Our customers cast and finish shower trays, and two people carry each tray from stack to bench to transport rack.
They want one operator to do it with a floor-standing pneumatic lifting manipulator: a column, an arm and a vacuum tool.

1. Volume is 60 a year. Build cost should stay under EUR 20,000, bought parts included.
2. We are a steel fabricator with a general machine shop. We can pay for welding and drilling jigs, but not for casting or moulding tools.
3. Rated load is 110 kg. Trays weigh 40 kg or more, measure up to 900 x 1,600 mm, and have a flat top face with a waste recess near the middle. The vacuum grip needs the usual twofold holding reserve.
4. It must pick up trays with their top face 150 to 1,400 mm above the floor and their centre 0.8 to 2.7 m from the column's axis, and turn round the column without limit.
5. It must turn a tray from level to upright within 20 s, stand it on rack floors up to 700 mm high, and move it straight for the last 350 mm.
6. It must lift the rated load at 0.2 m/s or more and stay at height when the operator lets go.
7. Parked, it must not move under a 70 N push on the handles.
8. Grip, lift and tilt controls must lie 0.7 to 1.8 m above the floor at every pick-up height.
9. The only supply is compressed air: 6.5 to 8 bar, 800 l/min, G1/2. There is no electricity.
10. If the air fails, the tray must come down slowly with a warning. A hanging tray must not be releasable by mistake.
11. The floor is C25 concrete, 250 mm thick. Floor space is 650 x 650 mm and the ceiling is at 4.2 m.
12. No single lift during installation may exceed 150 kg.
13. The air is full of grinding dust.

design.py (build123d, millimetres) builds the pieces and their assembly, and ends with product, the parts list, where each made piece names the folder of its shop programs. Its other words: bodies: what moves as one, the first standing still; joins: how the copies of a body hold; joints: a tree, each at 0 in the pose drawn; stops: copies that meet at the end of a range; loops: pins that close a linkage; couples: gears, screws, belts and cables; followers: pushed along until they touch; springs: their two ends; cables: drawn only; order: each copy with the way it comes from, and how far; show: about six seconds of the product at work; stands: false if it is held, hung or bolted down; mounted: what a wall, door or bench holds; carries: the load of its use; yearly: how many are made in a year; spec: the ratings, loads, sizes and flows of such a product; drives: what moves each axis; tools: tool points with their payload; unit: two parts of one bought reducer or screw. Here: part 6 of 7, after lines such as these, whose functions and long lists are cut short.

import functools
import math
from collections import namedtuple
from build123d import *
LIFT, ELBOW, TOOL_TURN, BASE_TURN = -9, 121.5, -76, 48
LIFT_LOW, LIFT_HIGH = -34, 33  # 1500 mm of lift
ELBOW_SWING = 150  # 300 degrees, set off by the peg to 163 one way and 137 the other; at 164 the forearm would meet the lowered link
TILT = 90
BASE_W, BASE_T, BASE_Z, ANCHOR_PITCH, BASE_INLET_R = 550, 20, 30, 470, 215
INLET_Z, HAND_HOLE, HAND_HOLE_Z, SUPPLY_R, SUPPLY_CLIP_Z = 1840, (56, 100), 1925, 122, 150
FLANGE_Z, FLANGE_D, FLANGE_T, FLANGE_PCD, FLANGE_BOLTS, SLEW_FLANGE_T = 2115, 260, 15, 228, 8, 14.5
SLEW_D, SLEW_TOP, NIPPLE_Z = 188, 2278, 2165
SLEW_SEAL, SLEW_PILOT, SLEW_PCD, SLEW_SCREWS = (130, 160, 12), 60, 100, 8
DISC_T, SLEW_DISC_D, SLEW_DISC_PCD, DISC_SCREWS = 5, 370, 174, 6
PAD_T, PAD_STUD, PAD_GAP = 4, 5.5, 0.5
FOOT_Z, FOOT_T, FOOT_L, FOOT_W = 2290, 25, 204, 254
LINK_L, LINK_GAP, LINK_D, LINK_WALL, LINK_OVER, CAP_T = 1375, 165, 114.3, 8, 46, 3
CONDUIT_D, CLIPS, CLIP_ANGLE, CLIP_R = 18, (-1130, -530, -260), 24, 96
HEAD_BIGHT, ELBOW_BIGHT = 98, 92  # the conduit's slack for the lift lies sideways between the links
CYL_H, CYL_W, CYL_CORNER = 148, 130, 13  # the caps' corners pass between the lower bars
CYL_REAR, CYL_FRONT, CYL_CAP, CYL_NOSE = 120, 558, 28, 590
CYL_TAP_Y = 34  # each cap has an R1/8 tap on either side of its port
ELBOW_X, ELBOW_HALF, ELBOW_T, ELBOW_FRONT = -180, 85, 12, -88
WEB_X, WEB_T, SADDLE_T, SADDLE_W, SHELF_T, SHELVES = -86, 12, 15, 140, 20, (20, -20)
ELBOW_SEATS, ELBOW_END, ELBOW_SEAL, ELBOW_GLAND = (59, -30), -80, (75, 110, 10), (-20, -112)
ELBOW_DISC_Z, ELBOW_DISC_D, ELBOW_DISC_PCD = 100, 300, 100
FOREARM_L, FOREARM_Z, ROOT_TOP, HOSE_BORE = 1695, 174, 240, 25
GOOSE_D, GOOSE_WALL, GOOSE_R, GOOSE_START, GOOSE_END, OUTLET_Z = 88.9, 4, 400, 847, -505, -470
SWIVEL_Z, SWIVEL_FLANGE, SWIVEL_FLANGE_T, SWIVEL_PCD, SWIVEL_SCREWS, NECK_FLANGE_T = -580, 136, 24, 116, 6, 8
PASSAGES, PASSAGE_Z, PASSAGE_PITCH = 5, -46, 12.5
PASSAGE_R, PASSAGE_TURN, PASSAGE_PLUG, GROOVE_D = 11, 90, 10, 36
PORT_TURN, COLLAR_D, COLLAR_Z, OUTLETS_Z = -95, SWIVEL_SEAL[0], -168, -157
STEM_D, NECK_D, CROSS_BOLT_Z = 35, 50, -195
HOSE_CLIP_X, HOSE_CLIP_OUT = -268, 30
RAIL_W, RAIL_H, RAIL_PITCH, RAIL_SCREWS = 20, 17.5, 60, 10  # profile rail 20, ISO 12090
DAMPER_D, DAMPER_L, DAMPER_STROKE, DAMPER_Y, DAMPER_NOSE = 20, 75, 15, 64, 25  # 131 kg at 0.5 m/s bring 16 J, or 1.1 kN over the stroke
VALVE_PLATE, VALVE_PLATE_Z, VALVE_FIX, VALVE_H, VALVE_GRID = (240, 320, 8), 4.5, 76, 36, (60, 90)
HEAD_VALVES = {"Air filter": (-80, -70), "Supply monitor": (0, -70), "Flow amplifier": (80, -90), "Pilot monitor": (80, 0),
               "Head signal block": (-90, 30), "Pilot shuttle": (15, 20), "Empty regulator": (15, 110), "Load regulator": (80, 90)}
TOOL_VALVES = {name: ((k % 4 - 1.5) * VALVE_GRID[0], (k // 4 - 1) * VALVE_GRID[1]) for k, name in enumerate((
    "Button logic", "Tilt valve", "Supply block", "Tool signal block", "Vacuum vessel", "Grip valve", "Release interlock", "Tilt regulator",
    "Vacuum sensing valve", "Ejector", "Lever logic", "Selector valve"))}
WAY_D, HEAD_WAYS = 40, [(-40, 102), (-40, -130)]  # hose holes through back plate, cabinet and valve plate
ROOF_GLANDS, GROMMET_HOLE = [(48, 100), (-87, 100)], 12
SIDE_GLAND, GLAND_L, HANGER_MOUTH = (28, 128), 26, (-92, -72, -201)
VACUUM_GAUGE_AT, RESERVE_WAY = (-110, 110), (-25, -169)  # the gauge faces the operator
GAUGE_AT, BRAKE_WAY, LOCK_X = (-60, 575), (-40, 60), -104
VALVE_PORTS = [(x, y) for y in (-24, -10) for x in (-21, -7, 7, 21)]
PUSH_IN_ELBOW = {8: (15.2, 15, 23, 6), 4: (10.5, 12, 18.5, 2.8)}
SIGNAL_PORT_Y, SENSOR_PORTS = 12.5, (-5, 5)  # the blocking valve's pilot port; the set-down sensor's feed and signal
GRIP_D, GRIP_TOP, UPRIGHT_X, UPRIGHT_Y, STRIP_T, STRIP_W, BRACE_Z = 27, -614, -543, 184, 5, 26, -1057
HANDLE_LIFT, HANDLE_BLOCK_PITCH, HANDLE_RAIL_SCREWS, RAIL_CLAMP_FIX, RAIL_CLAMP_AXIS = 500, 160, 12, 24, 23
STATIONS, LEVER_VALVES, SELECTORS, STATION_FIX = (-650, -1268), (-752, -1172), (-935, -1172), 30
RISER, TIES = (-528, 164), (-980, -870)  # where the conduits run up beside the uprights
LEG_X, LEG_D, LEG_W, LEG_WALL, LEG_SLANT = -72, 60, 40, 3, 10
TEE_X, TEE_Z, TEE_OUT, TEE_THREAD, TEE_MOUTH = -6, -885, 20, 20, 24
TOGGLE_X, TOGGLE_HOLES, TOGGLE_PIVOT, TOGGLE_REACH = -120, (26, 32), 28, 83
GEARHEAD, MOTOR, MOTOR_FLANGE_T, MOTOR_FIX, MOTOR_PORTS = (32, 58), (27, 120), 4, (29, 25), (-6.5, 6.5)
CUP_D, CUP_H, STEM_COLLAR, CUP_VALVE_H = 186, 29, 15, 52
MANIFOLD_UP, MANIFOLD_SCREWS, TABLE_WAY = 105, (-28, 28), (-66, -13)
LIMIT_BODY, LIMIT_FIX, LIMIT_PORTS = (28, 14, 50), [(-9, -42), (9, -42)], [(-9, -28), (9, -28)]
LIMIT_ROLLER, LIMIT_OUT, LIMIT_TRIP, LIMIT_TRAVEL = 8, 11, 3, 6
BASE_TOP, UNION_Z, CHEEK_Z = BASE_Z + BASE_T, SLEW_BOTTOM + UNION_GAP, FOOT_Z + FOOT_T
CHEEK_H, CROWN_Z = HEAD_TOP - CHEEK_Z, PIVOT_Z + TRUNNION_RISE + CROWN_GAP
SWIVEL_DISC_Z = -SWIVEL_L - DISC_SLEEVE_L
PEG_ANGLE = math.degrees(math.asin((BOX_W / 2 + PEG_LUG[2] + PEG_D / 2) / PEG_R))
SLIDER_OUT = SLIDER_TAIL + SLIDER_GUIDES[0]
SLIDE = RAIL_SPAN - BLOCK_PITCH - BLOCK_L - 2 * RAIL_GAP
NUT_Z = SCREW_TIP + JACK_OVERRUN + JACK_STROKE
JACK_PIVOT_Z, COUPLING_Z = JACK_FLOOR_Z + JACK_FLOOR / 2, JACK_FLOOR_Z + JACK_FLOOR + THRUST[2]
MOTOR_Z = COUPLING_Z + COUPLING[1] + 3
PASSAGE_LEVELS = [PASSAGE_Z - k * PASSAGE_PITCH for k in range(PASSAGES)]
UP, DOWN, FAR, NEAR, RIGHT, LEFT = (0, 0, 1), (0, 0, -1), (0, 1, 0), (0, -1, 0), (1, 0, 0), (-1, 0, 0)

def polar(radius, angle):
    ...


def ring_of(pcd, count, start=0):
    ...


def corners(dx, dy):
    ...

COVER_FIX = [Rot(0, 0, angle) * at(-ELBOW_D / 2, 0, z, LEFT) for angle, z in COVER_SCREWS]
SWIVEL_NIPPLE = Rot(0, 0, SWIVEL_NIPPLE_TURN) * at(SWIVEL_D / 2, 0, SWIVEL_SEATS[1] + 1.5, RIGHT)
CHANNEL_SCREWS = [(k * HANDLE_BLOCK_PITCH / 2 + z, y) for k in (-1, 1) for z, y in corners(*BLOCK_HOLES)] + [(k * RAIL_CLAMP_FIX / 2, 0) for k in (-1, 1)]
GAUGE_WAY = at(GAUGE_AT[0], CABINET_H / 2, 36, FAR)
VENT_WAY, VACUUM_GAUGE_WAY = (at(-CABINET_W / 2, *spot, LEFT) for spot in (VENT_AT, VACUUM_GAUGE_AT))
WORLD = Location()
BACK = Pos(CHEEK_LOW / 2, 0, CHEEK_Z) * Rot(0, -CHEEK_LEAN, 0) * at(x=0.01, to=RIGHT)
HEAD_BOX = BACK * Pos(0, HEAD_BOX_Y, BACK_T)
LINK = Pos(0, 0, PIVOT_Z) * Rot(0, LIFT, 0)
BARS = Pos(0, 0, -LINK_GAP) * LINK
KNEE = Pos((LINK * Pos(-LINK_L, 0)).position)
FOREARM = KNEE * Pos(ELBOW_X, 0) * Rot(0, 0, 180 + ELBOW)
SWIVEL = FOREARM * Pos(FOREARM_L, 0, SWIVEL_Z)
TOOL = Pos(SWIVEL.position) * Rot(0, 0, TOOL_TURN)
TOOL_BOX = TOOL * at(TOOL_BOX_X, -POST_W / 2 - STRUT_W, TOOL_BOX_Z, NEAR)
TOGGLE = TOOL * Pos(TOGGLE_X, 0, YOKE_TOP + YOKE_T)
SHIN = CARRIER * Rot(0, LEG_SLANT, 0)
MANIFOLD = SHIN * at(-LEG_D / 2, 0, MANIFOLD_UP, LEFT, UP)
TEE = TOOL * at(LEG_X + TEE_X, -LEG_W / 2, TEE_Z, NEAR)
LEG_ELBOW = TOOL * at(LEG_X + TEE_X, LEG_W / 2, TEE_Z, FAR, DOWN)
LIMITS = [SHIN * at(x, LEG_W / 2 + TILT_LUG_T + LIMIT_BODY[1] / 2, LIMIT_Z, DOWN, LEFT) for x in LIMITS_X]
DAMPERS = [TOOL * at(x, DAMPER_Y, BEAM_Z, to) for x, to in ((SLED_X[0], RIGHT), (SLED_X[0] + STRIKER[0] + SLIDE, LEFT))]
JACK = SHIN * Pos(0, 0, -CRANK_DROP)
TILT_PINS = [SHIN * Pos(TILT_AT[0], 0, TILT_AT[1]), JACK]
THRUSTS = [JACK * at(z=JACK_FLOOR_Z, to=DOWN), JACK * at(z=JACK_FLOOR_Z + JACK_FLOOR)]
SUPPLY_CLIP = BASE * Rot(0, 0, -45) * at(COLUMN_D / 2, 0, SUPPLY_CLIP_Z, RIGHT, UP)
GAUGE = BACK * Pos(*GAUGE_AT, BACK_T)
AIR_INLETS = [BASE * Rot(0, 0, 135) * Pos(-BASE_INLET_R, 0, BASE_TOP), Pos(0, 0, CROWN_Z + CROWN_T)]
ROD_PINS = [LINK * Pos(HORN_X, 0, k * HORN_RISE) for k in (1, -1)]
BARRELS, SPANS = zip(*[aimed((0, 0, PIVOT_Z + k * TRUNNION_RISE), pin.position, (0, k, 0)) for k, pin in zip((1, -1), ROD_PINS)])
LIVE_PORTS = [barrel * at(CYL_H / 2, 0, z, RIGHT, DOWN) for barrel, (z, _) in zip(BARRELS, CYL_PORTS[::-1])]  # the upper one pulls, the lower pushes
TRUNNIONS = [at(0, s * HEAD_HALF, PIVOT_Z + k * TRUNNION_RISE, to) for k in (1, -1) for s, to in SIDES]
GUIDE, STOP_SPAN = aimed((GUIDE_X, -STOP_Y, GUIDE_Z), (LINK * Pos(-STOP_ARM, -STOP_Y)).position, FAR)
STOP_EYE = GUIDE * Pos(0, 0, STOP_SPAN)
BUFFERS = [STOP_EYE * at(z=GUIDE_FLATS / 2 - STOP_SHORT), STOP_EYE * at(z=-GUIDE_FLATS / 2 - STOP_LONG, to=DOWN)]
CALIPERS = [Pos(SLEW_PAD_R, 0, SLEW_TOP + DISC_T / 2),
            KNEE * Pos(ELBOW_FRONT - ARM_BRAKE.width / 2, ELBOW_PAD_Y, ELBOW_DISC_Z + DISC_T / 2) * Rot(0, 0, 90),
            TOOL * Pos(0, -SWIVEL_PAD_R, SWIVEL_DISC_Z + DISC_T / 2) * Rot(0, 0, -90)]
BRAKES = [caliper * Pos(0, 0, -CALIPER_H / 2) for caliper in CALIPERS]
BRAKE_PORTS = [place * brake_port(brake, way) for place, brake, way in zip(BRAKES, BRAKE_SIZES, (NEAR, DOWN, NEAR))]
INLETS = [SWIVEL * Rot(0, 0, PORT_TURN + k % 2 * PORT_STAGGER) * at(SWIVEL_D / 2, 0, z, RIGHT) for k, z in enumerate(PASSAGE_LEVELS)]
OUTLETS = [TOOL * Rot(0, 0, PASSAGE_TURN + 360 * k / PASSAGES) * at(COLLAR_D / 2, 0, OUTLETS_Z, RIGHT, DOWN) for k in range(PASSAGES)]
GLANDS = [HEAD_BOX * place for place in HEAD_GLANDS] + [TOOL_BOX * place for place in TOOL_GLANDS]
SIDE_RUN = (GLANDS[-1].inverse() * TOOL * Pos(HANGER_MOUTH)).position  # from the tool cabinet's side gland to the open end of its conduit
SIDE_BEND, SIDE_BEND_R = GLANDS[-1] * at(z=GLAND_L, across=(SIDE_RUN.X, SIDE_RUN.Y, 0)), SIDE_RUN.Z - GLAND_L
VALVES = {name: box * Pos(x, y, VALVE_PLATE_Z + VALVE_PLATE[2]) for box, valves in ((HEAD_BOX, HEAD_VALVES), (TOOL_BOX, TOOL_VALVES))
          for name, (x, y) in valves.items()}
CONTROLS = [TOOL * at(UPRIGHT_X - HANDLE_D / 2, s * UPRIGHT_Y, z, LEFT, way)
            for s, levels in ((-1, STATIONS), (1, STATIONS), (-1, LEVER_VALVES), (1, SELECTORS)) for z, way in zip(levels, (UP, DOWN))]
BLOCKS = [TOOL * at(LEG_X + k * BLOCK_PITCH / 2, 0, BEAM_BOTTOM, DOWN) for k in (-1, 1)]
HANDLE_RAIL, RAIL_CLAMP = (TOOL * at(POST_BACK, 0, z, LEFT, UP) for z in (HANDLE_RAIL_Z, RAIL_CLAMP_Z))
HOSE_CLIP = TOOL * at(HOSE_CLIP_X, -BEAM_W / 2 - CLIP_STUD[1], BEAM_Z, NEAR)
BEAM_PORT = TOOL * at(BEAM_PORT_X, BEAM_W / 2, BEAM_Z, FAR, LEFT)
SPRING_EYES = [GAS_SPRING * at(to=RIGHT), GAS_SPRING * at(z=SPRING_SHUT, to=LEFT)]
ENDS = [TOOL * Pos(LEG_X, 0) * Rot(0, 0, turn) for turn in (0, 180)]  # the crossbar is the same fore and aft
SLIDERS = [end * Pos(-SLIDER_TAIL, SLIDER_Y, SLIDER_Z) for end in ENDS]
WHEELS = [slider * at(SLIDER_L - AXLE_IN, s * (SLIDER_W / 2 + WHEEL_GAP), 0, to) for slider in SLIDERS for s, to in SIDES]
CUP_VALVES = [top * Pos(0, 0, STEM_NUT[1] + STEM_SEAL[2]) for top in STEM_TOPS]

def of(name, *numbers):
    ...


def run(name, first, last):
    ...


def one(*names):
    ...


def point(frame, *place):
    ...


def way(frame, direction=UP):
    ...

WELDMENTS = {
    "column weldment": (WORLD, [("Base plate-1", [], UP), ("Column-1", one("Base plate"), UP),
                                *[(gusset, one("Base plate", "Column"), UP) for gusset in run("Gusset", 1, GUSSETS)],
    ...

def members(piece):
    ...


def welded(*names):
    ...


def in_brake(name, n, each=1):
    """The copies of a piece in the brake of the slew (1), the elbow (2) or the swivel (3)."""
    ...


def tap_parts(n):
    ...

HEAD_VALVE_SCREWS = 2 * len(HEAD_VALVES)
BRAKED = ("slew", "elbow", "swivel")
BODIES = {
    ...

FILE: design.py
    "cup carrier": welded("carrier weldment") + one("Tray") + run("Corner guard", 1, 3) + run("Edge guard", 1, 3)
    + [copy for name in ("Tilt pin", "Tilt nut", "Outer stem", "Inner stem", "Arm knob", "Carrier pad") for copy in of(name, 1, 2)]
    + [copy for name in ("Pipe nut", "Stem seal", "Cup ring", "Cup valve", "Cup fitting", "Cup plate", "Cup lip") for copy in run(name, 1, 4)],
    **{f"{side} barrel": [f"{name}-{n}" for name in ("Cylinder barrel", "Trunnion pin", "Blocking valve", "Silencer")]
       + of("Trunnion inner ring", 2 * n - 1, 2 * n) + tap_parts(n)
       + of("Fork set screw", 2 * n - 1, 2 * n) for n, side in ((1, "upper"), (2, "lower"))},
    **{f"{side} rod": [f"{name}-{n}" for name in ("Cylinder rod", "Rod nut", "Rod eye")] + one(f"{side.title()} bellows")
       for n, side in ((1, "upper"), (2, "lower"))},
    "stop guide": one("Stop guide", "Keeper washer", "Keeper screw"),
    "stop rod": one("Stop rod", "Stop eye") + of("Stop buffer", 1, 2) + of("Stop washer", 1, 2) + of("Stop nut", 1, 2) + run("Stop lock nut", 1, 3),
    **{f"{axis} brake piston": in_brake("Brake piston", n) + in_brake("Brake pad", n, 2)[:1] for n, axis in enumerate(BRAKED, 1)},
    **{f"{axis} disc": one(f"{axis.title()} disc") for axis in BRAKED},
    "toggle lever": one("Toggle lever", "Toggle pad"),
}

JOINS = [
    *[[members(piece)[0], other, "weld"] for _, lines in WELDMENTS.values() for piece, others, _ in lines for other in others],
    *[[ring, seat, "press"] for rings, seat in (
        (of("Slew bearing cup", 1, 2) + one("Slew seal"), "Slew housing-1"), (one("Slew bearing cone") + of("Head dowel", 1, 2), "Slew spindle-1"),
        (one("Elbow top cup", "Elbow bottom cup", "Elbow seal", "Elbow bottom seal"), "Elbow housing-1"), (one("Disc hub"), "Elbow spindle-1"),
        (of("Swivel bearing cup", 1, 2) + one("Swivel seal"), "Swivel housing-1"),
        (of("Swivel bearing cone", 2), "Swivel shaft-1"), (of("Tilt bush", 1, 2), "Tilt boss-1"),
        (of("Tilt bush", 3, 4), "Tilt boss-2"), (one("Coupling pin"), "Coupling-1"), (one("Coupling pin"), "Lead screw-1"),
        (one("Peg buffer"), "Stop peg-1"), (one("Cabinet vent"), "Head cabinet-1"), (one("Bend guard"), "Gland-7"),
        (one("Saddle pin"), "Elbow saddle-1"), (of("Spindle bush", 1, 2) + one("Spindle plug"), "Elbow spindle-1"), (one("Cabinet bush"), "Head valve plate-1"),
        (of("Stop buffer", 1, 2), "Stop rod-1"),
        *[(of("Pivot outer ring", 2 * n - 1, 2 * n), f"Hub-{n}") for n in range(1, 5)],
        *[(of("Trunnion outer ring", n), f"Trunnion housing-{n}") for n in range(1, 5)]) for ring in rings],
    *[[grip, "Handle bow-1", "glue"] for grip in of("Grip", 1, 2)],  # self-adhesive tape, as no sleeve passes the welded ends; drawn smooth
    ["Rating plate-1", "Tool arm-1", "glue"], ["Rail buffer-1", "Rail stop-2", "glue"], ["Rail buffer-2", "Rail stop-3", "glue"],
    *[[f"Conduit tie-{n}", ("Near upright-1", "Far upright-1")[n > 2], "tie"] for n in range(1, 5)],
    *[[guard, "Tray-1", "clamp"] for guard in run("Corner guard", 1, 3) + run("Edge guard", 1, 3)],
]  # the tray hangs from the cups by vacuum alone, which no join names


def joint(name, kind, on, moves, frame, axis, limits=None, **more):
    return {"name": name, "type": kind, "on": on, "moves": moves, "at": point(frame), "axis": way(frame, axis), **({"range": limits} if limits else {}), **more}


LIFT_RANGE = [LIFT_LOW - LIFT, LIFT_HIGH - LIFT]
ELBOW_RANGE = [round(k * ELBOW_SWING - PEG_ANGLE - ELBOW, 2) for k in (-1, 1)]
# Doors, locks, buttons, valve and clamping levers, and the locked trim, plumb and level settings move too, but are listed as fixed
JOINTS = [
    joint("slew", "hinge", "column", "head", Pos(0, 0, FOOT_Z), UP),
    joint("lift", "hinge", "head", "upper link", LINK, FAR, LIFT_RANGE),
    joint("elbow pin", "hinge", "upper link", "elbow carrier", KNEE, FAR),
    joint("lower link pin", "hinge", "head", "lower link", BARS, FAR),
    # For the elbow's last 14 degrees the tray is first slid out, clear of the column.
    joint("elbow", "hinge", "elbow carrier", "forearm", FOREARM, UP, ELBOW_RANGE, after={"toggle": 50, "slide": SLIDE}),
    joint("swivel", "hinge", "forearm", "tool", TOOL, UP),
    joint("slide", "slide", "tool", "carriage", BLOCKS[0], RIGHT, [0, SLIDE], after={"toggle": 50}),
    # The gas spring, 100 to 125 N, carries the handle's 11 kg while its clamp is open.
    joint("handle height", "slide", "tool", "handle", RAIL_CLAMP, RIGHT, [0, HANDLE_LIFT], holds_by=one("Rail clamp", "Handle rail")),
    joint("tilt", "hinge", "carriage", "cup carrier", TILT_PINS[0], FAR, [0, TILT], after={"lift": 6}),
    joint("jack swing", "hinge", "carriage", "jack", JACK * Pos(0, 0, JACK_PIVOT_Z), FAR),
    joint("lead screw", "hinge", "jack", "lead screw", JACK * Pos(0, 0, JACK_PIVOT_Z), UP),
    joint("jack stroke", "slide", "jack", "pull rod", JACK * Pos(0, 0, NUT_Z), DOWN),
    joint("front slider", "slide", "carriage", "front slider", SLIDERS[0], RIGHT, [0, SLIDER_OUT], holds_by=one("Clamping lever", "Slider")),
    joint("rear slider", "slide", "carriage", "rear slider", SLIDERS[1], RIGHT, [0, SLIDER_OUT], holds_by=["Clamping lever-2", "Slider-2"],
          after={"toggle": 50, "slide": SLIDE}),
    *[joint(f"wheel {n + 1}", "hinge", ("front slider", "rear slider")[n // 2], f"wheel {n + 1}", wheel, UP) for n, wheel in enumerate(WHEELS)],
    *[joint(f"{side} trunnion", "hinge", "head", f"{side} barrel", barrel, FAR) for side, barrel in zip(("upper", "lower"), BARRELS)],
    *[joint(f"{side} stroke", "slide", f"{side} barrel", f"{side} rod", barrel * Pos(0, 0, CYL_FRONT), UP)
      for side, barrel in zip(("upper", "lower"), BARRELS)],
    joint("stop guide pin", "hinge", "head", "stop guide", GUIDE, FAR),
    joint("stop rod travel", "slide", "stop guide", "stop rod", GUIDE, UP),
    # The moving pad lifts the floating disc against the fixed pad.
    *[joint(f"{axis} disc float", "slide", on, f"{axis} disc", frame * Pos(0, 0, z), UP, [0, PAD_GAP], holds_by="load")
      for axis, on, frame, z in zip(BRAKED, ("column", "forearm", "forearm"), (WORLD, FOREARM, SWIVEL), (SLEW_TOP, ELBOW_DISC_Z, SWIVEL_DISC_Z))],
    *[joint(f"{axis} brake", "slide", on, f"{axis} brake piston", brake, UP, [0, 2 * PAD_GAP], holds_by="load", after={f"{axis} disc float": PAD_GAP})
      for axis, on, brake in zip(BRAKED, ("head", "elbow carrier", "tool"), BRAKES)],
    joint("inner damper", "slide", "tool", "inner damper", DAMPERS[0], UP, [0, DAMPER_STROKE]),
    joint("outer damper", "slide", "tool", "outer damper", DAMPERS[1], UP, [-DAMPER_STROKE, 0]),
    joint("level limit", "slide", "carriage", "level limit", LIMITS[0], UP, [LIMIT_TRIP - LIMIT_TRAVEL, LIMIT_TRIP]),
    joint("upright limit", "slide", "carriage", "upright limit", LIMITS[1], UP, [-LIMIT_TRAVEL, 0]),
    joint("toggle", "hinge", "carriage", "toggle lever", TOGGLE * Pos(0, 0, TOGGLE_PIVOT), NEAR, [0, 50], holds_by=one("Toggle base", "Toggle lever")),
]

STOPS = [{"joint": name, "at": value, "between": pair} for name, value, pair in (
    ("lift", LIFT_RANGE[0], ["Stop buffer-1", "Stop guide-1"]), ("lift", LIFT_RANGE[1], ["Stop buffer-2", "Stop guide-1"]),
    ("elbow", ELBOW_RANGE[0], ["Peg buffer-1", "Elbow stop-2"]), ("elbow", ELBOW_RANGE[1], ["Peg buffer-1", "Elbow stop-1"]),
    ("slide", 0, ["Striker-1", "Damper-1"]), ("slide", SLIDE, ["Striker-1", "Damper-2"]),
    ("handle height", 0, ["Handle block-1", "Rail buffer-1"]), ("handle height", HANDLE_LIFT, ["Handle block-2", "Rail buffer-2"]),
    ("front slider", 0, ["Slider stop screw-1", "Slider guide-2"]), ("front slider", SLIDER_OUT, ["Slider cap-1", "Slider guide-1"]),
    ("rear slider", 0, ["Slider stop screw-2", "Slider guide-4"]), ("rear slider", SLIDER_OUT, ["Slider cap-2", "Slider guide-3"]))]

LOOPS = [{"between": pair, "at": point(frame), "axis": list(FAR)} for pair, frame in (
    (["lower link", "elbow carrier"], KNEE * Pos(0, 0, -LINK_GAP)), (["upper rod", "upper link"], ROD_PINS[0]), (["lower rod", "upper link"], ROD_PINS[1]),
    (["stop rod", "upper link"], STOP_EYE), (["pull rod", "cup carrier"], JACK))]


def put(what, frame=WORLD, direction=UP, travel=120):
    return {"put": [what] if isinstance(what, str) else what, "from": way(frame, direction), "travel": travel}


def thread_in(what, frame, *moves):
    return {"put": [what] if isinstance(what, str) else what, "path": [way(frame, move) for move in moves]}


def group(name, first, *steps):
    return {"group": name, "steps": [{"put": [first] if isinstance(first, str) else first}, *steps]}


def round_about(name, count, frame, rise):
    return [thread_in(of(name, k + 1), frame * Rot(0, 0, 360 * k / count), (0, 0, rise), (200, 0, 0)) for k in range(count)]


def both_sides(name, first, travel=60):
    return [put(of(name, first), WORLD, NEAR, travel), put(of(name, first + 1), WORLD, FAR, travel)]


def hub_steps(n):
    return [put(of("Pivot outer ring", 2 * n - 1) + of("Pivot inner ring", 2 * n - 1), WORLD, NEAR), put(of("Hub spacer", n), WORLD, FAR, 200),
            put(of("Pivot outer ring", 2 * n) + of("Pivot inner ring", 2 * n), WORLD, FAR)]


def caliper_group(n):
    frame, (moving_pad, fixed_pad) = CALIPERS[n - 1], in_brake("Brake pad", n, 2)
    return group(f"caliper {n}", in_brake("Caliper", n), thread_in(fixed_pad, frame, (0, 0, -PAD_STUD - 0.3), (-60, 0, 0)),
                 put(in_brake("Brake cylinder", n) + in_brake("Brake piston", n), frame, DOWN),
                 put(in_brake("Brake screw", n, 4), frame, DOWN), thread_in(moving_pad, frame, (0, 0, PAD_STUD + 0.3), (-60, 0, 0)),
                 put(of("Elbow fitting", n), frame, RIGHT))


def cylinder_steps(n, side):
    frame = BARRELS[n - 1]
    return [group(f"{side} cylinder", of("Cylinder barrel", n) + of("Cylinder rod", n), put(of("Blocking valve", n) + of("Silencer", n), frame, RIGHT),
                  put(tap_parts(n), frame, RIGHT), put(of("Rod nut", n), frame),
                  put(of("Fork set screw", 2 * n - 1, 2 * n), frame, DOWN),
                  put(f"{side.title()} bellows-1", frame, UP, 350), put(of("Rod eye", n) + of("Rod eye ball", n), frame)),
            thread_in(f"@{side} cylinder", frame, (14, 0, 0), (4, 0, 22), (27, 0, 32), (0, 0, 16), (25, 0, 0), (0, 0, 150), (140, 0, 0),
                      (0, 400 * (3 - 2 * n), 0)), put(of("Trunnion pin", n), WORLD, FAR, 320),
            *[step for k, to in ((2 * n - 1, NEAR), (2 * n, FAR)) for step in (
                group(f"trunnion {k}", of("Trunnion housing", k), put(of("Trunnion outer ring", k) + of("Trunnion inner ring", k), TRUNNIONS[k - 1], DOWN)),
                put(f"@trunnion {k}", WORLD, to), put(run("Trunnion screw", 4 * k - 3, 4 * k), WORLD, to))],
            put(of("Eye shim", 2 * n - 1, 2 * n), frame), put(of("Rod pin", n), WORLD, FAR, 50),
            *both_sides("Rod washer", 2 * n - 1, 20), *both_sides("Pin screw", 2 * n + 7, 25)]


def cabinet_steps(side, box, valves, first_screw, glands, first_fixing, bushes=(), fittings=()):
    return [group(f"{side} valves", f"{side} valve plate-1", put(one(*valves), box),
                  put(run("Valve screw", first_screw, first_screw + 2 * len(valves) - 1) + one(*bushes), box)),
            put(f"{side} cabinet-1", box, UP, 300), *[step for n in glands
                for step in (put(of("Gland", n), GLANDS[n - 1], UP, 30),
                             thread_in(of("Gland nut", n), WORLD, way(GLANDS[n - 1], (0, 0, -40)), way(box, (0, 0, 300))))],
            put(f"@{side} valves", box, UP, 300), put(run("Cabinet screw", first_fixing, first_fixing + 3), box, UP, 300), *fittings,
            put(one(f"{side} door", f"{side} door lock"), box)]


ORDER = [
    *[group(name, lines[0][0], *[put(piece, frame, to, 300) for piece, _, to in lines[1:]]) for name, (frame, lines) in WELDMENTS.items()],
    *[caliper_group(n) for n in (1, 2, 3)],
    # column and slew unit
    {"put": run("Anchor stud", 1, 4)}, put(run("Anchor nut", 1, 4)), put("@column weldment"), put(run("Anchor washer", 1, 4)), put(run("Anchor nut", 5, 8)),

    group("slew spindle", "Slew spindle-1", put("Slew bearing cone-1", WORLD, DOWN, 300), put(of("Head dowel", 1, 2))),
    group("slew unit", "@slew weldment", put("Slew bearing cup-1"), put("Slew bearing cup-2", WORLD, DOWN), put("@slew spindle", WORLD, UP, 350),
          put("Slew bearing cone-2", WORLD, DOWN),
          put("Slew locknut-1", WORLD, DOWN), put("Slew seal-1"), put("Slew disc-1"), put(run("Disc sleeve", 1, 6)),
          put(run("Slew disc screw", 1, DISC_SCREWS)),
          put(one("Union rotor", "Union body"), WORLD, DOWN), put("Union nut-1", WORLD, DOWN),
          put("Slew lid-1", WORLD, DOWN), put(run("Lid screw", 1, 4), WORLD, DOWN), put("Spindle fitting-1")),
    put("@slew unit", WORLD, UP, 300), *round_about("Flange bolt", FLANGE_BOLTS, WORLD, 60), *round_about("Flange nut", FLANGE_BOLTS, WORLD, -30),
    put("Grease nipple-1", WORLD, NEAR),
    put(one("Supply gland", "Hand hole plug"), WORLD, FAR), put("Supply clip-1", SUPPLY_CLIP, UP, 30),
    put("@head weldment"), put(run("Spindle screw", 1, SLEW_SCREWS)), put("@caliper 1", WORLD, RIGHT), put(of("Caliper washer", 1, 2), WORLD, FAR),
    put(of("Caliper screw", 1, 2), WORLD, FAR), put("Gland-9", BACK, DOWN, 250),
    # parallelogram
    group("upper link", "@upper link weldment", *hub_steps(1), *hub_steps(2), put(run("Conduit clip", 1, 3), LINK * Rot(-CLIP_ANGLE, 0, 0), DOWN),
          put("Horn clip-1", WORLD, NEAR)),
    group("lower link", "@lower link weldment", *hub_steps(3), *hub_steps(4)),
    group("stop rod", "Stop rod-1", put("Stop guide-1", GUIDE, DOWN, 300),
          *[put(f"{name}-{n}", BUFFERS[n - 1], UP, 200) for n in (1, 2) for name in ("Stop buffer", "Stop washer", "Stop nut", "Stop lock nut")],
          put("Stop lock nut-3", GUIDE), put(one("Stop eye", "Stop eye ball"), GUIDE)),
    put("@stop rod", WORLD, FAR, 300), put("@upper link", WORLD, LEFT, 300),
    *[thread_in(sleeve, WORLD, (0, 0, 120), (0, -s * 30, 0), (-200, 0, 0)) for sleeve, s in zip(of("Main spacer", 1, 2), (-1, 1))],
    thread_in("@lower link", BARS, (-300, 0, 0), (0, 0, -200), (0, -300, 0)), *both_sides("Adjuster spacer", 1), put(of("Head pin", 1, 2), WORLD, FAR, 320),
    *both_sides("Adjuster plate", 1),
    *cylinder_steps(1, "upper"), *cylinder_steps(2, "lower"),
    *[step for n in (1, 3) for step in both_sides("Pivot washer", n) + both_sides("Pin screw", n)],
    *[put(of(name, n, n + 2), WORLD, to) for name in ("Trim screw", "Trim nut") for n, to in ((1, LEFT), (2, RIGHT))],
    *both_sides("Adjuster washer", 1), *both_sides("Adjuster screw", 1), put("Keeper washer-1", WORLD, NEAR), put(one("Keeper screw", "Stop pin"), WORLD, NEAR),
    # elbow and forearm
    group("elbow", "@elbow weldment", put("@saddle weldment", WORLD, LEFT), put(run("Saddle washer", 1, 4) + one("Saddle pin"), WORLD, RIGHT, 200),
          put(run("Saddle screw", 1, 4) + of("Gland", 8), WORLD, RIGHT, 200),
          *both_sides("Plumb screw", 1), *both_sides("Plumb nut", 1), *both_sides("Elbow stop", 1), put(of("Stop screw", 1, 2), WORLD, NEAR),
          put(of("Stop screw", 3, 4), WORLD, FAR),
          put("Elbow top cup-1"), put("Elbow bottom cup-1", WORLD, DOWN), put("Elbow top cone-1"), put("Elbow seal-1"), put("Grease nipple-2", WORLD, FAR)),
    put("@elbow", WORLD, LEFT, 200), put(run("Elbow spacer", 1, 4), WORLD, RIGHT), put(of("Elbow pin", 1, 2), WORLD, FAR, 250),
    *[step for n in (5, 7) for step in both_sides("Pivot washer", n) + both_sides("Pin screw", n)],
    group("forearm", "@forearm weldment", put("Disc hub-1", WORLD, DOWN, 250), put("Elbow disc-1", WORLD, DOWN, 250),
          put(run("Disc sleeve", 7, 12), WORLD, DOWN), put(run("Elbow disc screw", 1, DISC_SCREWS) + one("Spindle bush", "Peg buffer"), WORLD, DOWN),
          put("Spindle bush-2"), put("Spindle plug-1"), put("Outlet grommet-1", FOREARM, LEFT)),
    put("@forearm", WORLD, UP, 300), *[put(piece, WORLD, DOWN) for piece in one("Elbow bottom cone", "Elbow bottom seal", "Seal sleeve", "Elbow locknut")],
    *[put(of("Cover spacer", n), place) for n, place in enumerate(COVER_FIX, 1)], put("@cover weldment", WORLD, LEFT, 250),
    *[put(of("Cover screw", n), place) for n, place in enumerate(COVER_FIX, 1)], put("@caliper 2", WORLD, FAR),
    put(of("Caliper washer", 3, 4), WORLD, RIGHT), put(of("Caliper screw", 3, 4), WORLD, RIGHT),
    # swivel
    group("swivel shaft", "Swivel shaft-1", put(run("Passage plug", 1, PASSAGES)), put("Swivel bearing cone-2", WORLD, UP, 200),
          *[put(ring) for ring in run("O ring", 1, PASSAGES + 1)[::-1]]),
    group("swivel", "Swivel housing-1", put("Swivel bearing cup-1"), put("Swivel bearing cup-2", WORLD, DOWN), put("@swivel shaft", WORLD, DOWN, 200),
          put("Swivel bearing cone-1"), put("Swivel seal-1", WORLD, DOWN), put("Grease nipple-3", SWIVEL * SWIVEL_NIPPLE),
          put("Swivel locknut-1"), put("Swivel disc-1", WORLD, DOWN), put(run("Swivel disc sleeve", 1, 4), WORLD, DOWN),
          put(run("Swivel disc screw", 1, 4), WORLD, DOWN),
          *[put(of("Elbow fitting", n), port) for n, port in enumerate(INLETS[1:] + OUTLETS[1:], 4)], put("Supply elbow-1", INLETS[0]),
          put("Supply elbow-2", OUTLETS[0])),
    put("@swivel", WORLD, DOWN), *round_about("Swivel screw", SWIVEL_SCREWS, SWIVEL, 50), *round_about("Swivel nut", SWIVEL_SCREWS, SWIVEL, -14),
    put("@hanger weldment", WORLD, DOWN), put("Cross bolt-1", TOOL, RIGHT), put("Cross nut-1", TOOL, LEFT),
    group("swivel brake", "@caliper stand", put("@caliper 3"), put(of("Stand washer", 1, 2), TOOL, RIGHT), put(of("Short caliper screw", 1, 2), TOOL, RIGHT),
          put(of("Stand washer", 3, 4), TOOL, LEFT), put(of("Short caliper screw", 3, 4), TOOL, LEFT)),
    put("@swivel brake", TOOL, NEAR), put(of("Stand screw", 1, 2), WORLD, DOWN),
    # tool
    put("@tool weldment", WORLD, DOWN), put("Hanger washer-1", TOOL, NEAR), put("Hanger bolt-1", TOOL, NEAR), put("Hanger washer-2", TOOL, FAR),
    put("Hanger nut-1", TOOL, FAR), put(of("Level nut", 1, 2), WORLD, UP, 20), put(of("Level screw", 1, 2), WORLD, UP, 55),
    put(one("Hose clip", "Lug screw", "Rating plate"), TOOL, NEAR), put(["Lug screw-2", "Supply elbow-3"], TOOL, FAR),
    put("Fender-1", TOOL, RIGHT), put(of("Fender washer", 1, 2), TOOL, RIGHT), put(of("Fender screw", 1, 2), TOOL, RIGHT),
    put(one("Rail") + of("Rail block", 1, 2), WORLD, DOWN), put(run("Rail screw", 4, RAIL_SCREWS), WORLD, DOWN),
    {**put(run("Rail screw", 1, 3), WORLD, DOWN), "aside": {runner: way(TOOL, (200, 0, 0)) for runner in of("Rail block", 1, 2)}},
    group("pull rod", "@pull rod weldment", put("Tilt bush-3", TOOL, NEAR), put("Tilt bush-4", TOOL, FAR)),
    group("jack", "Jack block-1", *[put(of("Thrust housing washer", n) + of("Thrust shaft washer", n), seat) for n, seat in enumerate(THRUSTS, 1)],
          put(one("Lead screw", "Lead nut"), JACK, DOWN), put("Coupling-1", JACK), put("Coupling pin-1", JACK, RIGHT),
          put("Jack stop washer-1", JACK, DOWN), put("Jack stop screw-1", JACK, DOWN), put("@pull rod", JACK, DOWN, 150),
          put(one("Tilt motor", "Tilt motor shaft"), JACK), put(run("Motor screw", 1, 4), JACK, UP, 150), put("Tang screw-1", JACK, RIGHT)),
    group("carriage", "@leg weldment", put("@jack", JACK, DOWN, 420), put(one("Tilt bush", "Jack trunnion", "Conduit tee"), TOOL, NEAR),
          put(["Tilt bush-2", "Jack trunnion-2", "Conduit elbow-1"], TOOL, FAR), put("Jack screw-1", TOOL, NEAR), put("Jack screw-2", TOOL, FAR),
          put("Manifold-1", MANIFOLD), put(of("Manifold screw", 1, 2), MANIFOLD), *[put(of("Limit valve", n) + of("Limit plunger", n), TOOL, FAR) for n in (1, 2)],
          put(run("Limit washer", 1, 4), TOOL, FAR), put(run("Limit screw", 1, 4), TOOL, FAR),
          *[step for n, end in enumerate(ENDS, 1) for step in (put(of("Slider", n), end, RIGHT, 450), put(of("Slider cap", n), end, LEFT),
              put(of("Cap screw", 2 * n - 1, 2 * n), end, LEFT))],
          *[put(of("Wheel", n + 1) + of("Wheel hub", n + 1), ENDS[n // 2], RIGHT) for n in range(4)], put(of("Axle bolt", 1, 2), TOOL, NEAR, 160),
          put(of("Axle nut", 1, 2), TOOL, FAR),
          put(of("Slider stop screw", 1, 2), WORLD, DOWN), put(of("Clamping lever", 1, 2))),
    thread_in("@carriage", TOOL, (700, 0, 0)), *[put(screw, WORLD, DOWN, 60) for screw in run("Block screw", 1, 8)],
    put(of("Damper bracket", 1, 2), TOOL, FAR), put(run("Damper screw", 1, 4), TOOL, FAR),
    *[step for n, damper in enumerate(DAMPERS, 1)
      for step in (put(of("Damper", n) + of("Damper plunger", n), damper, DOWN, 70), put(of("Damper nut", n), damper, DOWN, 40))],
    put(one("Toggle base", "Toggle lever", "Toggle pad")), put(run("Toggle screw", 1, 4)),
    group("cup carrier", "@carrier weldment", put(of("Outer stem", 1, 2) + of("Inner stem", 1, 2), WORLD, DOWN), put(run("Pipe nut", 1, 4)),
          put(run("Stem seal", 1, 4)), put(run("Cup valve", 1, 4)), put(run("Cup fitting", 1, 4) + of("Arm knob", 1, 2)),
          put(of("Carrier pad", 1, 2), TOOL, LEFT), put(run("Cup ring", 1, 4), WORLD, DOWN),
          *[put(of("Cup plate", n) + of("Cup lip", n), WORLD, DOWN) for n in range(1, 5)]),
    put("@cup carrier", WORLD, DOWN), put("Tilt pin-1", TOOL, NEAR), thread_in("Tilt pin-2", TOOL, (0, -88, 0), (0, 0, 120), (0, -400, 0)),
    put("Tilt nut-1", TOOL, FAR), thread_in("Tilt nut-2", TOOL, (0, 30, 0), (0, 0, 120), (0, 400, 0)),
    group("handle", "@handle weldment", {"put": of("Grip", 1, 2), "in_place": "wound"}, {"put": run("Conduit tie", 1, 4), "in_place": "tied"},
          *[put(of("Station base", n) + of("Station lid", n) + of("Button", 2 * n - 1, 2 * n), TOOL, LEFT) for n in range(1, 5)],
          put(of("Lever valve", 1, 2), TOOL, LEFT),
          *[put([f"Brake selector {part}-{n}" for part in ("base", "lid", "knob")], TOOL, LEFT) for n in (1, 2)],
          put(run("Control screw", 1, 16), TOOL, RIGHT)),
    put(one("Handle rail", "Rail clamp") + of("Handle block", 1, 2), TOOL, LEFT), put(run("Handle rail screw", 5, HANDLE_RAIL_SCREWS), TOOL, LEFT),
    {**put(run("Handle rail screw", 1, 4), TOOL, LEFT), "aside": {runner: [0, 0, 300] for runner in one("Rail clamp") + of("Handle block", 1, 2)}},
    put(of("Rail buffer", 1, 2), TOOL, LEFT), put("@channel weldment", TOOL, LEFT),
    put(run("Channel screw", 1, len(CHANNEL_SCREWS)), TOOL, LEFT), put("Rail clamp lever-1", TOOL, FAR),
    put(one("Gas spring tube", "Gas spring rod"), TOOL, FAR), put(of("Spring spacer", 1, 2), TOOL, FAR),
    *[put(of("Spring screw", n), eye, DOWN) for n, eye in enumerate(SPRING_EYES, 1)],
    put(of("Pipe clamp half", 1, 2)), thread_in("@handle", TOOL, (0, 0, 30), (-300, 0, 0)), put(of("Pipe clamp half", 3, 4)),
    put(run("Clamp screw", 1, 4) + of("Brace screw", 1, 2)),
    # cabinets and the load
    *cabinet_steps("Head", HEAD_BOX, HEAD_VALVES, 1, (1, 2), 1, bushes=["Cabinet bush"], fittings=[put("Cabinet vent-1", HEAD_BOX, LEFT)]),
    *cabinet_steps("Tool", TOOL_BOX, TOOL_VALVES, HEAD_VALVE_SCREWS + 1, range(3, 8), 5, fittings=[
        put("Vacuum gauge-1", TOOL, LEFT), thread_in("Pipe nut-5", TOOL_BOX, (30, 0, 0), (0, 0, 300)), put("Reserve grommet-1", TOOL, FAR),
        put(run("Cabinet plug", 1, 4), TOOL, FAR, 15), put("Bend guard-1", GLANDS[-1], UP, 20)]),
    put("Gauge grommet-1", HEAD_BOX * GAUGE_WAY, UP, 30), put(one("Gauge", "Brake grommet"), BACK), put("Air inlet-1"), put("Air inlet-2"),
    put("Cabinet key-1", TOOL, NEAR),
    group("load", "Tray-1", *[put(f"{name}-{n}", TOOL, to) for name, ways in (("Corner guard", (RIGHT, RIGHT, LEFT)), ("Edge guard", (RIGHT, NEAR, LEFT)))
                              for n, to in enumerate(ways, 1)]),
    put("@load", WORLD, DOWN),
]


def via(body, frame, *corners):
    """Corners (x, y, z) or (x, y, z, largest bend radius) of a hose on one body."""
    return [(body, (frame * Pos(*corner[:3])).position, corner[3] if len(corner) > 3 else 400) for corner in corners]


def hose(d, finish, *stretches):
    """Straight runs, with each corner rounded as widely as its runs allow."""
    bodies, spots, limits = zip(*[corner for stretch in stretches for corner in stretch])
    runs = [b - a for a, b in zip(spots, spots[1:])]
    turns = [0, *[math.tan(math.radians(a.get_angle(b)) / 2) + 1e-6 for a, b in zip(runs, runs[1:])], 0]
    reach = [0, *[turns[k] * min(limits[k], *(runs[n].length / (turns[n] + turns[n + 1]) for n in (k - 1, k))) for k in range(1, len(runs))], 0]
    through = []
    for k, heading in enumerate(straight.normalized() for straight in runs):
        for body, spot in ((bodies[k], spots[k] + heading * reach[k]), (bodies[k + 1], spots[k + 1] - heading * reach[k + 1])):
            if not through or math.dist(spot, through[-1][1]) > 2:
                through.append([body, [round(v, 3) for v in spot], [round(v, 4) for v in heading]])
    return {"d": d, "finish": finish, "through": through}


def port(valve, n, height):
    """Down into a valve's port, from a height over the back of its cabinet."""
    return via("head" if valve in HEAD_VALVES else "tool", VALVES[valve] * Pos(*VALVE_PORTS[n]), (0, 0, height - VALVE_PLATE_Z - VALVE_PLATE[2], 42),
               (0, 0, VALVE_H - 12))


def jumper(d, start, end, height):
    return hose(d, BLUE_TUBE, port(*start, height)[::-1], port(*end, height))


def plugged(body, fitting, lead, axis=12):
    """Into the side socket of an elbow fitting or blocking valve."""
    return via(body, fitting, (lead, 0, axis, 45), (4, 0, axis))


def head_mouth(k, height):
    x, y = HEAD_WAYS[0][0] + SIX[k][0], HEAD_WAYS[0][1] + SIX[k][1]
    return via("head", HEAD_BOX, (x, y, 20), (x, y, height, 30))


def side_mouth(k):
    return via("tool", GLANDS[-1] * Pos(*SIX[k]), (0, 0, -9), (0, 0, -38, 30))


def floor_mouth(n, spot):
    return via("tool", GLANDS[len(ROOF_GLANDS) + n] * Pos(*spot), (0, 0, -9), (0, 0, -38, 30))


def arm_tube(k, d, finish):
    """From the link's conduit up the elbow spindle, through the forearm and round the swivel housing."""
    (a, b), level, outlet = IN_ARM[k], PASSAGE_LEVELS[k], OUTLET_Z - SWIVEL_Z - IN_ARM[k][0]
    return hose(d, finish, via("elbow carrier", LINK_MOUTH * Pos(0, b, a), (0, 0, 0), (-20, 0, 0)),
                via("elbow carrier", KNEE, (ELBOW_X + a, b, ELBOW_GLAND[1] + a, 30), (ELBOW_X + a, b, -40)),
                via("forearm", FOREARM, (a - 3, b, 120, 100), (a - 3, b, FOREARM_Z + 3 - a, 25), (FOREARM_L + a, b, FOREARM_Z + 3 - a, GOOSE_R)),
                via("forearm", SWIVEL, (a, b, outlet, 28), (a - 82, b, outlet, 28), (a - 82, b, level, 25), (-58, 58, level, 50), (58, 58, level, 50)),
                plugged("forearm", INLETS[k], (63, 46)[k % 2], PUSH_IN_ELBOW[d][1]))


def hanger_tube(k, d, finish):
    """From the side conduit's mouth, round the hanger's neck and up into an outlet of the swivel."""
    (a, b), (x, y) = AT_HANGER[k], polar(COLLAR_D / 2 + PUSH_IN_ELBOW[d][1], PASSAGE_TURN + 360 * k / PASSAGES)
    start = Vector(HANGER_MOUTH) + (a, 0, b)
    lane = [(start.X, y + 45), (x + 8, y + 45)] if x > NECK_D / 2 else [(start.X, y + 12 * (y > 0))]
    return hose(d, finish, via("tool", TOOL, tuple(start), *[(*spot, start.Z, 24) for spot in lane], (x, y, start.Z, 3 * d), (x, y, OUTLETS_Z - 4)))


def station_loop(side, level, down):
    """From beside an upright, out in a loop and into the side of a control station."""
    frame = TOOL * Pos(UPRIGHT_X, 0, level - 35 * down)
    return via("handle", frame, *[(x, side * y, down * z) for x, y, z in ((RISER[0] - UPRIGHT_X, RISER[1], 160), (-5, 76, 80), (-32, 78, -12), (-32, UPRIGHT_Y - 28, 0))])


def out_of_floor(n, drop):
    return via("tool", GLANDS[len(ROOF_GLANDS) + n], (0, 0, -9), (0, 0, drop, 70))


def handle_conduit(n, y, side, level, down):
    """Hangs in a loop that follows the handle, then runs down the channel and along the brace."""
    loop = via("handle", TOOL * Pos(0, -y), (-400, 0, -905), (-492, 0, -905),
               (-492, 0, -555))
    foot = via("handle", TOOL, (-530, -y - 84, -555), (-522, -y + 6, -740), (-520, -y + 6, BRACE_Z + 16, 50), (RISER[0], side * RISER[1], BRACE_Z + 16, 50))
    return hose(14, CONDUIT, out_of_floor(n, 55), via("tool", TOOL, (-400, -y, -590)), loop, foot, station_loop(side, level, down))


def lower_cylinder_tube(d, start, height, way, y):
    """Through the back of the head cabinet to a socket on the lower cylinder's rear cap, y beside its port."""
    lane = 72 - 0.7 * y
    return hose(d, BLACK_TUBE, start, via("head", HEAD_BOX, (*way, height, 45), (*way, -52, 40)),
                via("head", WORLD, (42, lane, 2450), (-34, lane, 2450)), plugged("lower barrel", LIVE_PORTS[1] * Pos(0, y), 80))


def upper_cylinder_tube(d, start, side, y):
    """Through the roof of the head cabinet and under the crown to a socket on the upper cylinder's front cap, y beside its port."""
    lane = side * SIGNAL_PORT_Y
    return hose(d, BLACK_TUBE, start, via("head", GLANDS[0] * Pos(7 * side, 0), (0, 0, -40, 60), (0, 0, 70)),
                via("head", WORLD, (110, lane, CROWN_Z - 18, 50), (-4, lane, CROWN_Z - 18, 50)),
                via("upper barrel", BARRELS[0], (24, lane, 45), (CYL_H / 2 + 12, lane, 95, 45)),
                plugged("upper barrel", LIVE_PORTS[0] * Pos(0, y), 50))


def limit_tube(valve, spot, lane):
    """From the mouth of the shin's conduit to a port of a limit valve."""
    x, z = spot
    return hose(6, BLACK_TUBE, via("carriage", LIMIT_MOUTH * Pos(*lane), (0, 0, 0), (0, 0, -22, 30)),
                via("carriage", LIMITS[valve], (x, 29 + lane[1], z, 18), (x, -2, z)))


def bundle(angle):
    """The places of an 8 mm tube and five of 4 mm in a conduit."""
    return [polar(3.25, angle)] + [polar(5.25, angle + 88 + 46 * k) for k in range(5)]


def cup_hose(n):
    side, outer = (-1, 1)[n % 2], n < 2
    x, apex, out, back = (11, 180, 58, 135) if outer else (-11, 200, 46, 110)
    # The bight behind the shin pays out as the carrier tilts
    bight = [(x, side * out, 24), (x - 10, side * (out - 20), back), (x + 45, side * (out + 40), back)]
    return hose(8, BLACK_TUBE, via("carriage", MANIFOLD, (x, side * 16, 24), *bight), via("cup carrier", CUP_VALVES[n], (0, 0, apex, 80), (0, 0, CUP_VALVE_H + 6)))


BLUE_TUBE, BLACK_TUBE, RED_TUBE, WHITE_TUBE, CONDUIT = "#1f6fd0 plastic", "black plastic", "#b3201c plastic", "#d8d8d4 plastic", "black rubber"
THREE, FOUR, FIVE = ring_of(8.2, 3, 180), corners(4.2, 4.2), ring_of(7, 5)  # tubes side by side in a conduit
SIX, IN_ARM, AT_HANGER = bundle(108), bundle(252), bundle(225)
LINES = [(8, BLUE_TUBE), (4, WHITE_TUBE), (4, RED_TUBE), (4, BLACK_TUBE), (4, BLUE_TUBE), (4, BLACK_TUBE)]  # supply, set-down, run, up, float, and run back to one brake
LINK_MOUTH, LIMIT_MOUTH = KNEE * Pos(WEB_X - 2, *ELBOW_GLAND), SHIN * Pos(-20, 62, 120)
LINK_RUN = LINK * Rot(-CLIP_ANGLE, 0, 0) * Pos(0, 0, -CLIP_R) * Rot(CLIP_ANGLE, 0, 0)
SENSOR_Y = [CYL_TAP_Y + y for y in SENSOR_PORTS]
SUPPLY_TURNS = [(SUPPLY_R, BASE_TURN - 45, 300), (116, -57, 390), (116, -117, 480), (125, 183, 660), (120, 123, 810), (118, 63, 950), (116, 3, 1080),
                (114, -57, 1210), (116, -117, 1350),
                (150, 215, 1560), (175, 195, 1760), (190, 140, INLET_Z), (175, 90, INLET_Z)]  # radius, angle, height

# The machine has no electrics. Its one supply is air at up to 0.8 MPa and 800 l/min, from the coupling on the base plate or the one on the head.
# The rated 110 kg lifts with 0.6 MPa there, and at full speed from 0.65 MPa.
#   to the tool: the supply, set-down, run, up and float lines pass the link's conduit, the elbow spindle, the forearm and the swivel
#   to the handle: each near conduit holds run, tilt up, tilt down, up and down; the far one holds supply, run, grip and release
#   run: supply > two latching stop knobs in series > run line, which holds the three brakes off and feeds every button and lever
#   lift: filter > flow amplifier, whose throttles hold the arm to 12 degrees a second > a 10 mm tube > the blocking valve on each cylinder
#   hold: the blocking valves are check valves; air leaves only while float line > pilot monitor holds them open. No tube holds trapped air
#   empty: run > released grip valve > selector > float line; empty regulator, 0.345 MPa > pilot shuttle > amplifier and gauge, and the tool floats
#   grip: a far upper button > grip valve, which opens beam > filter > manifold > cups and vents the float line; the ejector keeps the beam at -90 kPa
#   up: lever > lever logic > sensing valve, open beyond -80 kPa > up line > load regulator, 0.65 MPa > pilot shuttle > amplifier; it can only add air
#   down: lever > lever logic > selector > float line; the load sinks through the amplifier's exhaust throttle, whatever is trapped
#   let go: the lever vents both lines, the blocking valves shut, and any load rests on the trapped air where it is
#   release: down held and under 0.36 MPa in the cylinder: pilot monitor > set-down sensor > set-down line opens the release interlock,
#     and the other hand's far lower button > interlock > grip valve vents the cups. A hanging load or a split tube keeps the interlock shut
#   tilt: near buttons > button logic > tilt valve; supply > tilt regulator > tilt valve > a limit valve in each line > motor. The lead screw locks itself
#   stop: either knob or a burst run line shuts the cylinders, applies the brakes and kills buttons and levers; the grip stays
#   air failure: under 0.48 MPa the supply monitor lets the blocking valves shut and the sink valves open. A load whistles down at 37 mm/s,
#     41 s from the top, and the empty tool stays up. Tested to leak under 0.4 l/min, the 4 l of vacuum lose 7 kPa in that time; 110 kg need 39
#   break-away: the sensing valve vents the up line at -80 kPa, so no air follows; the trapped air alone lifts the tool, by 0.2 m after 48 kg and 0.4 m after 110
CABLES = [
    hose(10, BLUE_TUBE, via("column", AIR_INLETS[0], (8, 0, 30), (BASE_INLET_R - SUPPLY_R, 0, 30, 45)),
         via("column", WORLD, *[(*polar(r, angle), z) for r, angle, z in SUPPLY_TURNS]),
         via("column", WORLD, (0, 0, INLET_Z, 50), (0, 0, UNION_Z))),
    hose(10, BLUE_TUBE, via("head", WORLD, (0, 0, CHEEK_Z + 6), (0, 0, CHEEK_Z + 62, 70)), via("head", HEAD_BOX, (-33, -138, -95, 45), (-33, -138, 105)),
         port("Air filter", 0, 105)),
    hose(10, BLACK_TUBE, via("head", AIR_INLETS[1], (8, 0, 30), (75, 0, 30)), via("head", GLANDS[1], (0, 0, 190), (0, 0, -40)), port("Air filter", 1, 100)),
    jumper(10, ("Air filter", 3), ("Flow amplifier", 0), 110),
    *[lower_cylinder_tube(d, port(valve, n, height)[::-1], height, way, y) for d, valve, n, height, way, y in (
        (10, "Flow amplifier", 2, 125, (-36, -122), 0), (4, "Pilot monitor", 2, 134, (-44, -116), SIGNAL_PORT_Y),
        (4, "Supply monitor", 1, 96, (-27, -126), -CYL_TAP_Y), (4, "Pilot monitor", 4, 118, (-50, -121), SENSOR_Y[0]))],
    lower_cylinder_tube(4, head_mouth(1, 98), 98, (-53, -126), SENSOR_Y[1]),
    *[upper_cylinder_tube(d, port(valve, n, height)[::-1], side, y) for d, valve, n, height, side, y in (
        (10, "Flow amplifier", 3, 100, 0, 0), (4, "Pilot monitor", 3, 110, 1, SIGNAL_PORT_Y), (4, "Supply monitor", 2, 106, -1, -CYL_TAP_Y))],
    jumper(8, ("Air filter", 2), ("Head signal block", 1), 90), jumper(4, ("Head signal block", 2), ("Supply monitor", 0), 82),
    jumper(4, ("Head signal block", 3), ("Empty regulator", 0), 76), jumper(4, ("Supply monitor", 3), ("Pilot monitor", 0), 76),
    jumper(4, ("Empty regulator", 1), ("Pilot shuttle", 1), 76), jumper(4, ("Load regulator", 1), ("Pilot shuttle", 2), 76),
    jumper(4, ("Pilot shuttle", 3), ("Flow amplifier", 1), 84),
    hose(4, BLACK_TUBE, via("head", GAUGE, (0, -6, 36)), via("head", HEAD_BOX * GAUGE_WAY, (0, 0, -35, 25), (-12, -70, -50, 25)), port("Pilot shuttle", 0, 108)),
    *[hose(*LINES[k], head_mouth(k, height), port(valve, n, height)) for k, valve, n, height in (
        (0, "Head signal block", 0, 100), (2, "Head signal block", 4, 84), (3, "Load regulator", 0, 114), (4, "Pilot monitor", 1, 122),
        (5, "Head signal block", 5, 90))],
    hose(4, RED_TUBE, port("Head signal block", 6, 86)[::-1], via("head", HEAD_BOX, (-46, -131, 86, 28), (-46, -131, -42)),
         via("head", BACK, (*BRAKE_WAY, -36), (*BRAKE_WAY, 105, 40)),
         plugged("head", BRAKE_PORTS[0], 70)),
    hose(CONDUIT_D, CONDUIT, via("head", HEAD_BOX * Pos(*HEAD_WAYS[0]), (0, 0, 20), (0, 0, -87), (HEAD_BIGHT, 0, -126)),
         via("upper link", LINK_RUN, (CLIPS[2] + 102, HEAD_BIGHT, 0), (CLIPS[2] + 62, 0, 0), (CLIPS[0] - 60, 0, 0), (CLIPS[0] - 110, ELBOW_BIGHT, 0)),
         via("elbow carrier", LINK_MOUTH, (140, ELBOW_BIGHT - 12, 9), (89, 0, 0), (0, 0, 0))),
    *[arm_tube(k, *LINES[k]) for k in range(PASSAGES)],
    hose(4, BLACK_TUBE, via("elbow carrier", LINK_MOUTH * Pos(0, 0, IN_ARM[PASSAGES][0]), (0, 0, 0), (-36, 0, 0)),
         via("elbow carrier", KNEE, (-124, 40, -140), (-64, 45, -160, 25), (-14, 50, -232, 25), (-20, 135, -232)),
         plugged("elbow carrier", BRAKE_PORTS[1], 150)),
    *[hanger_tube(k, *LINES[k]) for k in range(PASSAGES)],
    hose(4, BLACK_TUBE, via("tool", TOOL * Pos(HANGER_MOUTH) * Pos(AT_HANGER[PASSAGES][0], 0, AT_HANGER[PASSAGES][1]), (0, 0, 0), (0, 26, 0), (36, 26, 30)),
         plugged("tool", BRAKE_PORTS[2], 52)),
    hose(CONDUIT_D, CONDUIT, via("tool", TOOL, HANGER_MOUTH), via("tool", GLANDS[-1], (0, 0, SIDE_RUN.Z, SIDE_BEND_R), (0, 0, -9))),
    *[hose(*LINES[k], side_mouth(k), port(valve, n, 125)) for k, (valve, n) in enumerate((
        ("Supply block", 3), ("Release interlock", 2), ("Tool signal block", 3), ("Vacuum sensing valve", 3), ("Selector valve", 2), ("Tool signal block", 5)))],
    *[hose(4, BLUE_TUBE, floor_mouth(n, spots[k]), port(*end, height + 5 * k)) for n, (spots, height, ends) in enumerate((
        (FIVE, 122, [("Tool signal block", 0), ("Button logic", 0), ("Button logic", 2), ("Lever logic", 0), ("Lever logic", 2)]),
        (FIVE, 84, [("Tool signal block", 1), ("Button logic", 1), ("Button logic", 3), ("Lever logic", 1), ("Lever logic", 3)]),
        (FOUR, 90, [("Supply block", 0), ("Tool signal block", 2), ("Grip valve", 2), ("Release interlock", 0)]))) for k, end in enumerate(ends)],
    jumper(6, ("Supply block", 4), ("Ejector", 0), 112), jumper(4, ("Supply block", 1), ("Vacuum sensing valve", 1), 120),
    jumper(6, ("Supply block", 2), ("Tilt regulator", 1), 90), jumper(6, ("Tilt regulator", 0), ("Tilt valve", 4), 80),
    jumper(4, ("Button logic", 4), ("Tilt valve", 0), 70), jumper(4, ("Button logic", 5), ("Tilt valve", 1), 76),
    jumper(4, ("Lever logic", 4), ("Vacuum sensing valve", 2), 98), jumper(4, ("Lever logic", 5), ("Selector valve", 0), 76),
    jumper(4, ("Tool signal block", 4), ("Grip valve", 4), 72), jumper(4, ("Grip valve", 5), ("Selector valve", 1), 112),
    jumper(4, ("Release interlock", 1), ("Grip valve", 3), 70),
    jumper(8, ("Ejector", 1), ("Grip valve", 1), 95), jumper(8, ("Grip valve", 0), ("Vacuum vessel", 0), 130),
    jumper(4, ("Vacuum vessel", 2), ("Vacuum sensing valve", 0), 122),
    hose(4, BLACK_TUBE, via("tool", TOOL_BOX * VACUUM_GAUGE_WAY, (0, 0, -4), (0, 0, -45, 20)), port("Vacuum vessel", 3, 110)),
    hose(8, BLACK_TUBE, port("Ejector", 2, 146)[::-1], via("tool", TOOL_BOX, (*RESERVE_WAY, 146, 30), (*RESERVE_WAY, -110, 30)),
         via("tool", BEAM_PORT * Pos(0, 0, PUSH_IN_ELBOW[8][1]), (60, 320, 0, 40), (60, 0, 0, 30), (4, 0, 0))),
    *[hose(d, BLACK_TUBE, floor_mouth(3, spot), port(valve, n, height)) for spot, (d, valve, n, height) in zip(THREE, (
        (8, "Vacuum vessel", 1, 150), (6, "Tilt valve", 2, 110), (6, "Tilt valve", 3, 110)))],
    handle_conduit(2, 52, 1, STATIONS[0], -1), handle_conduit(1, 67, -1, STATIONS[1], 1), handle_conduit(0, 82, -1, STATIONS[0], -1),
    *[hose(8, BLACK_TUBE, via("handle", CONTROLS[a], (start, 0, 22)), via("handle", CONTROLS[b], (end, 0, 22)))
      for a, start, b, end in ((0, -47, 4, 24), (1, -47, 5, 24), (2, -47, 6, 24), (3, -47, 7, 24), (6, -24, 7, -24))],

    # The loop from the clip to the tee stands out from the beam; it is long enough to keep a radius of 75 at the end of the slide.
    hose(CONDUIT_D, CONDUIT, out_of_floor(3, 80), via("tool", TOOL, (-377, -56, -620)),
         via("tool", HOSE_CLIP, (-104, 0, HOSE_CLIP_OUT, 80), (108, 0, HOSE_CLIP_OUT, 200)), via("carriage", TOOL, (60, -125, -605), (200, -125, -690)),
         via("carriage", TEE, (250, 0, TEE_OUT), (0, 0, TEE_OUT))),
    hose(16, CONDUIT, via("carriage", TEE, (-2, 0, TEE_OUT), (TABLE_WAY[0], 0, TEE_OUT, 48)),
         via("carriage", TOOL * Pos(LEG_X, 0), (*TABLE_WAY, -1000), (*TABLE_WAY, -1095)), via("carriage", MANIFOLD, (48, 0, 24), (0, 0, 24))),
    # Both tilt tubes cross the leg, go down its far side to the limit valves, and come back up the same conduit to the motor
    *[hose(6, BLACK_TUBE, via("carriage", TEE * Pos(x / 2, 3.2), (0, 0, 8), (0, 0, -LEG_W - 8))) for x in MOTOR_PORTS],
    hose(CONDUIT_D, CONDUIT, via("carriage", LEG_ELBOW, (0, 0, TEE_OUT), (60, 0, TEE_OUT, 150)), via("carriage", LIMIT_MOUTH, (0, 0, 160), (0, 0, 0))),
    *[limit_tube(valve, spot, lane) for (valve, spot), lane in zip([(n, spot) for n in (1, 0) for spot in LIMIT_PORTS], corners(6.2, 6.2))],
    *[hose(6, BLACK_TUBE, via("carriage", TEE * Pos(x / 2, -3.2), (0, 0, -LEG_W - 8), (0, 0, 4 - LEG_W / 2, 18)),
           via("jack", JACK * Pos(x, 0, MOTOR_Z + MOTOR[1]), (0, 0, 30), (0, 0, -10))) for x in MOTOR_PORTS],
    *[cup_hose(n) for n in range(4)],
]
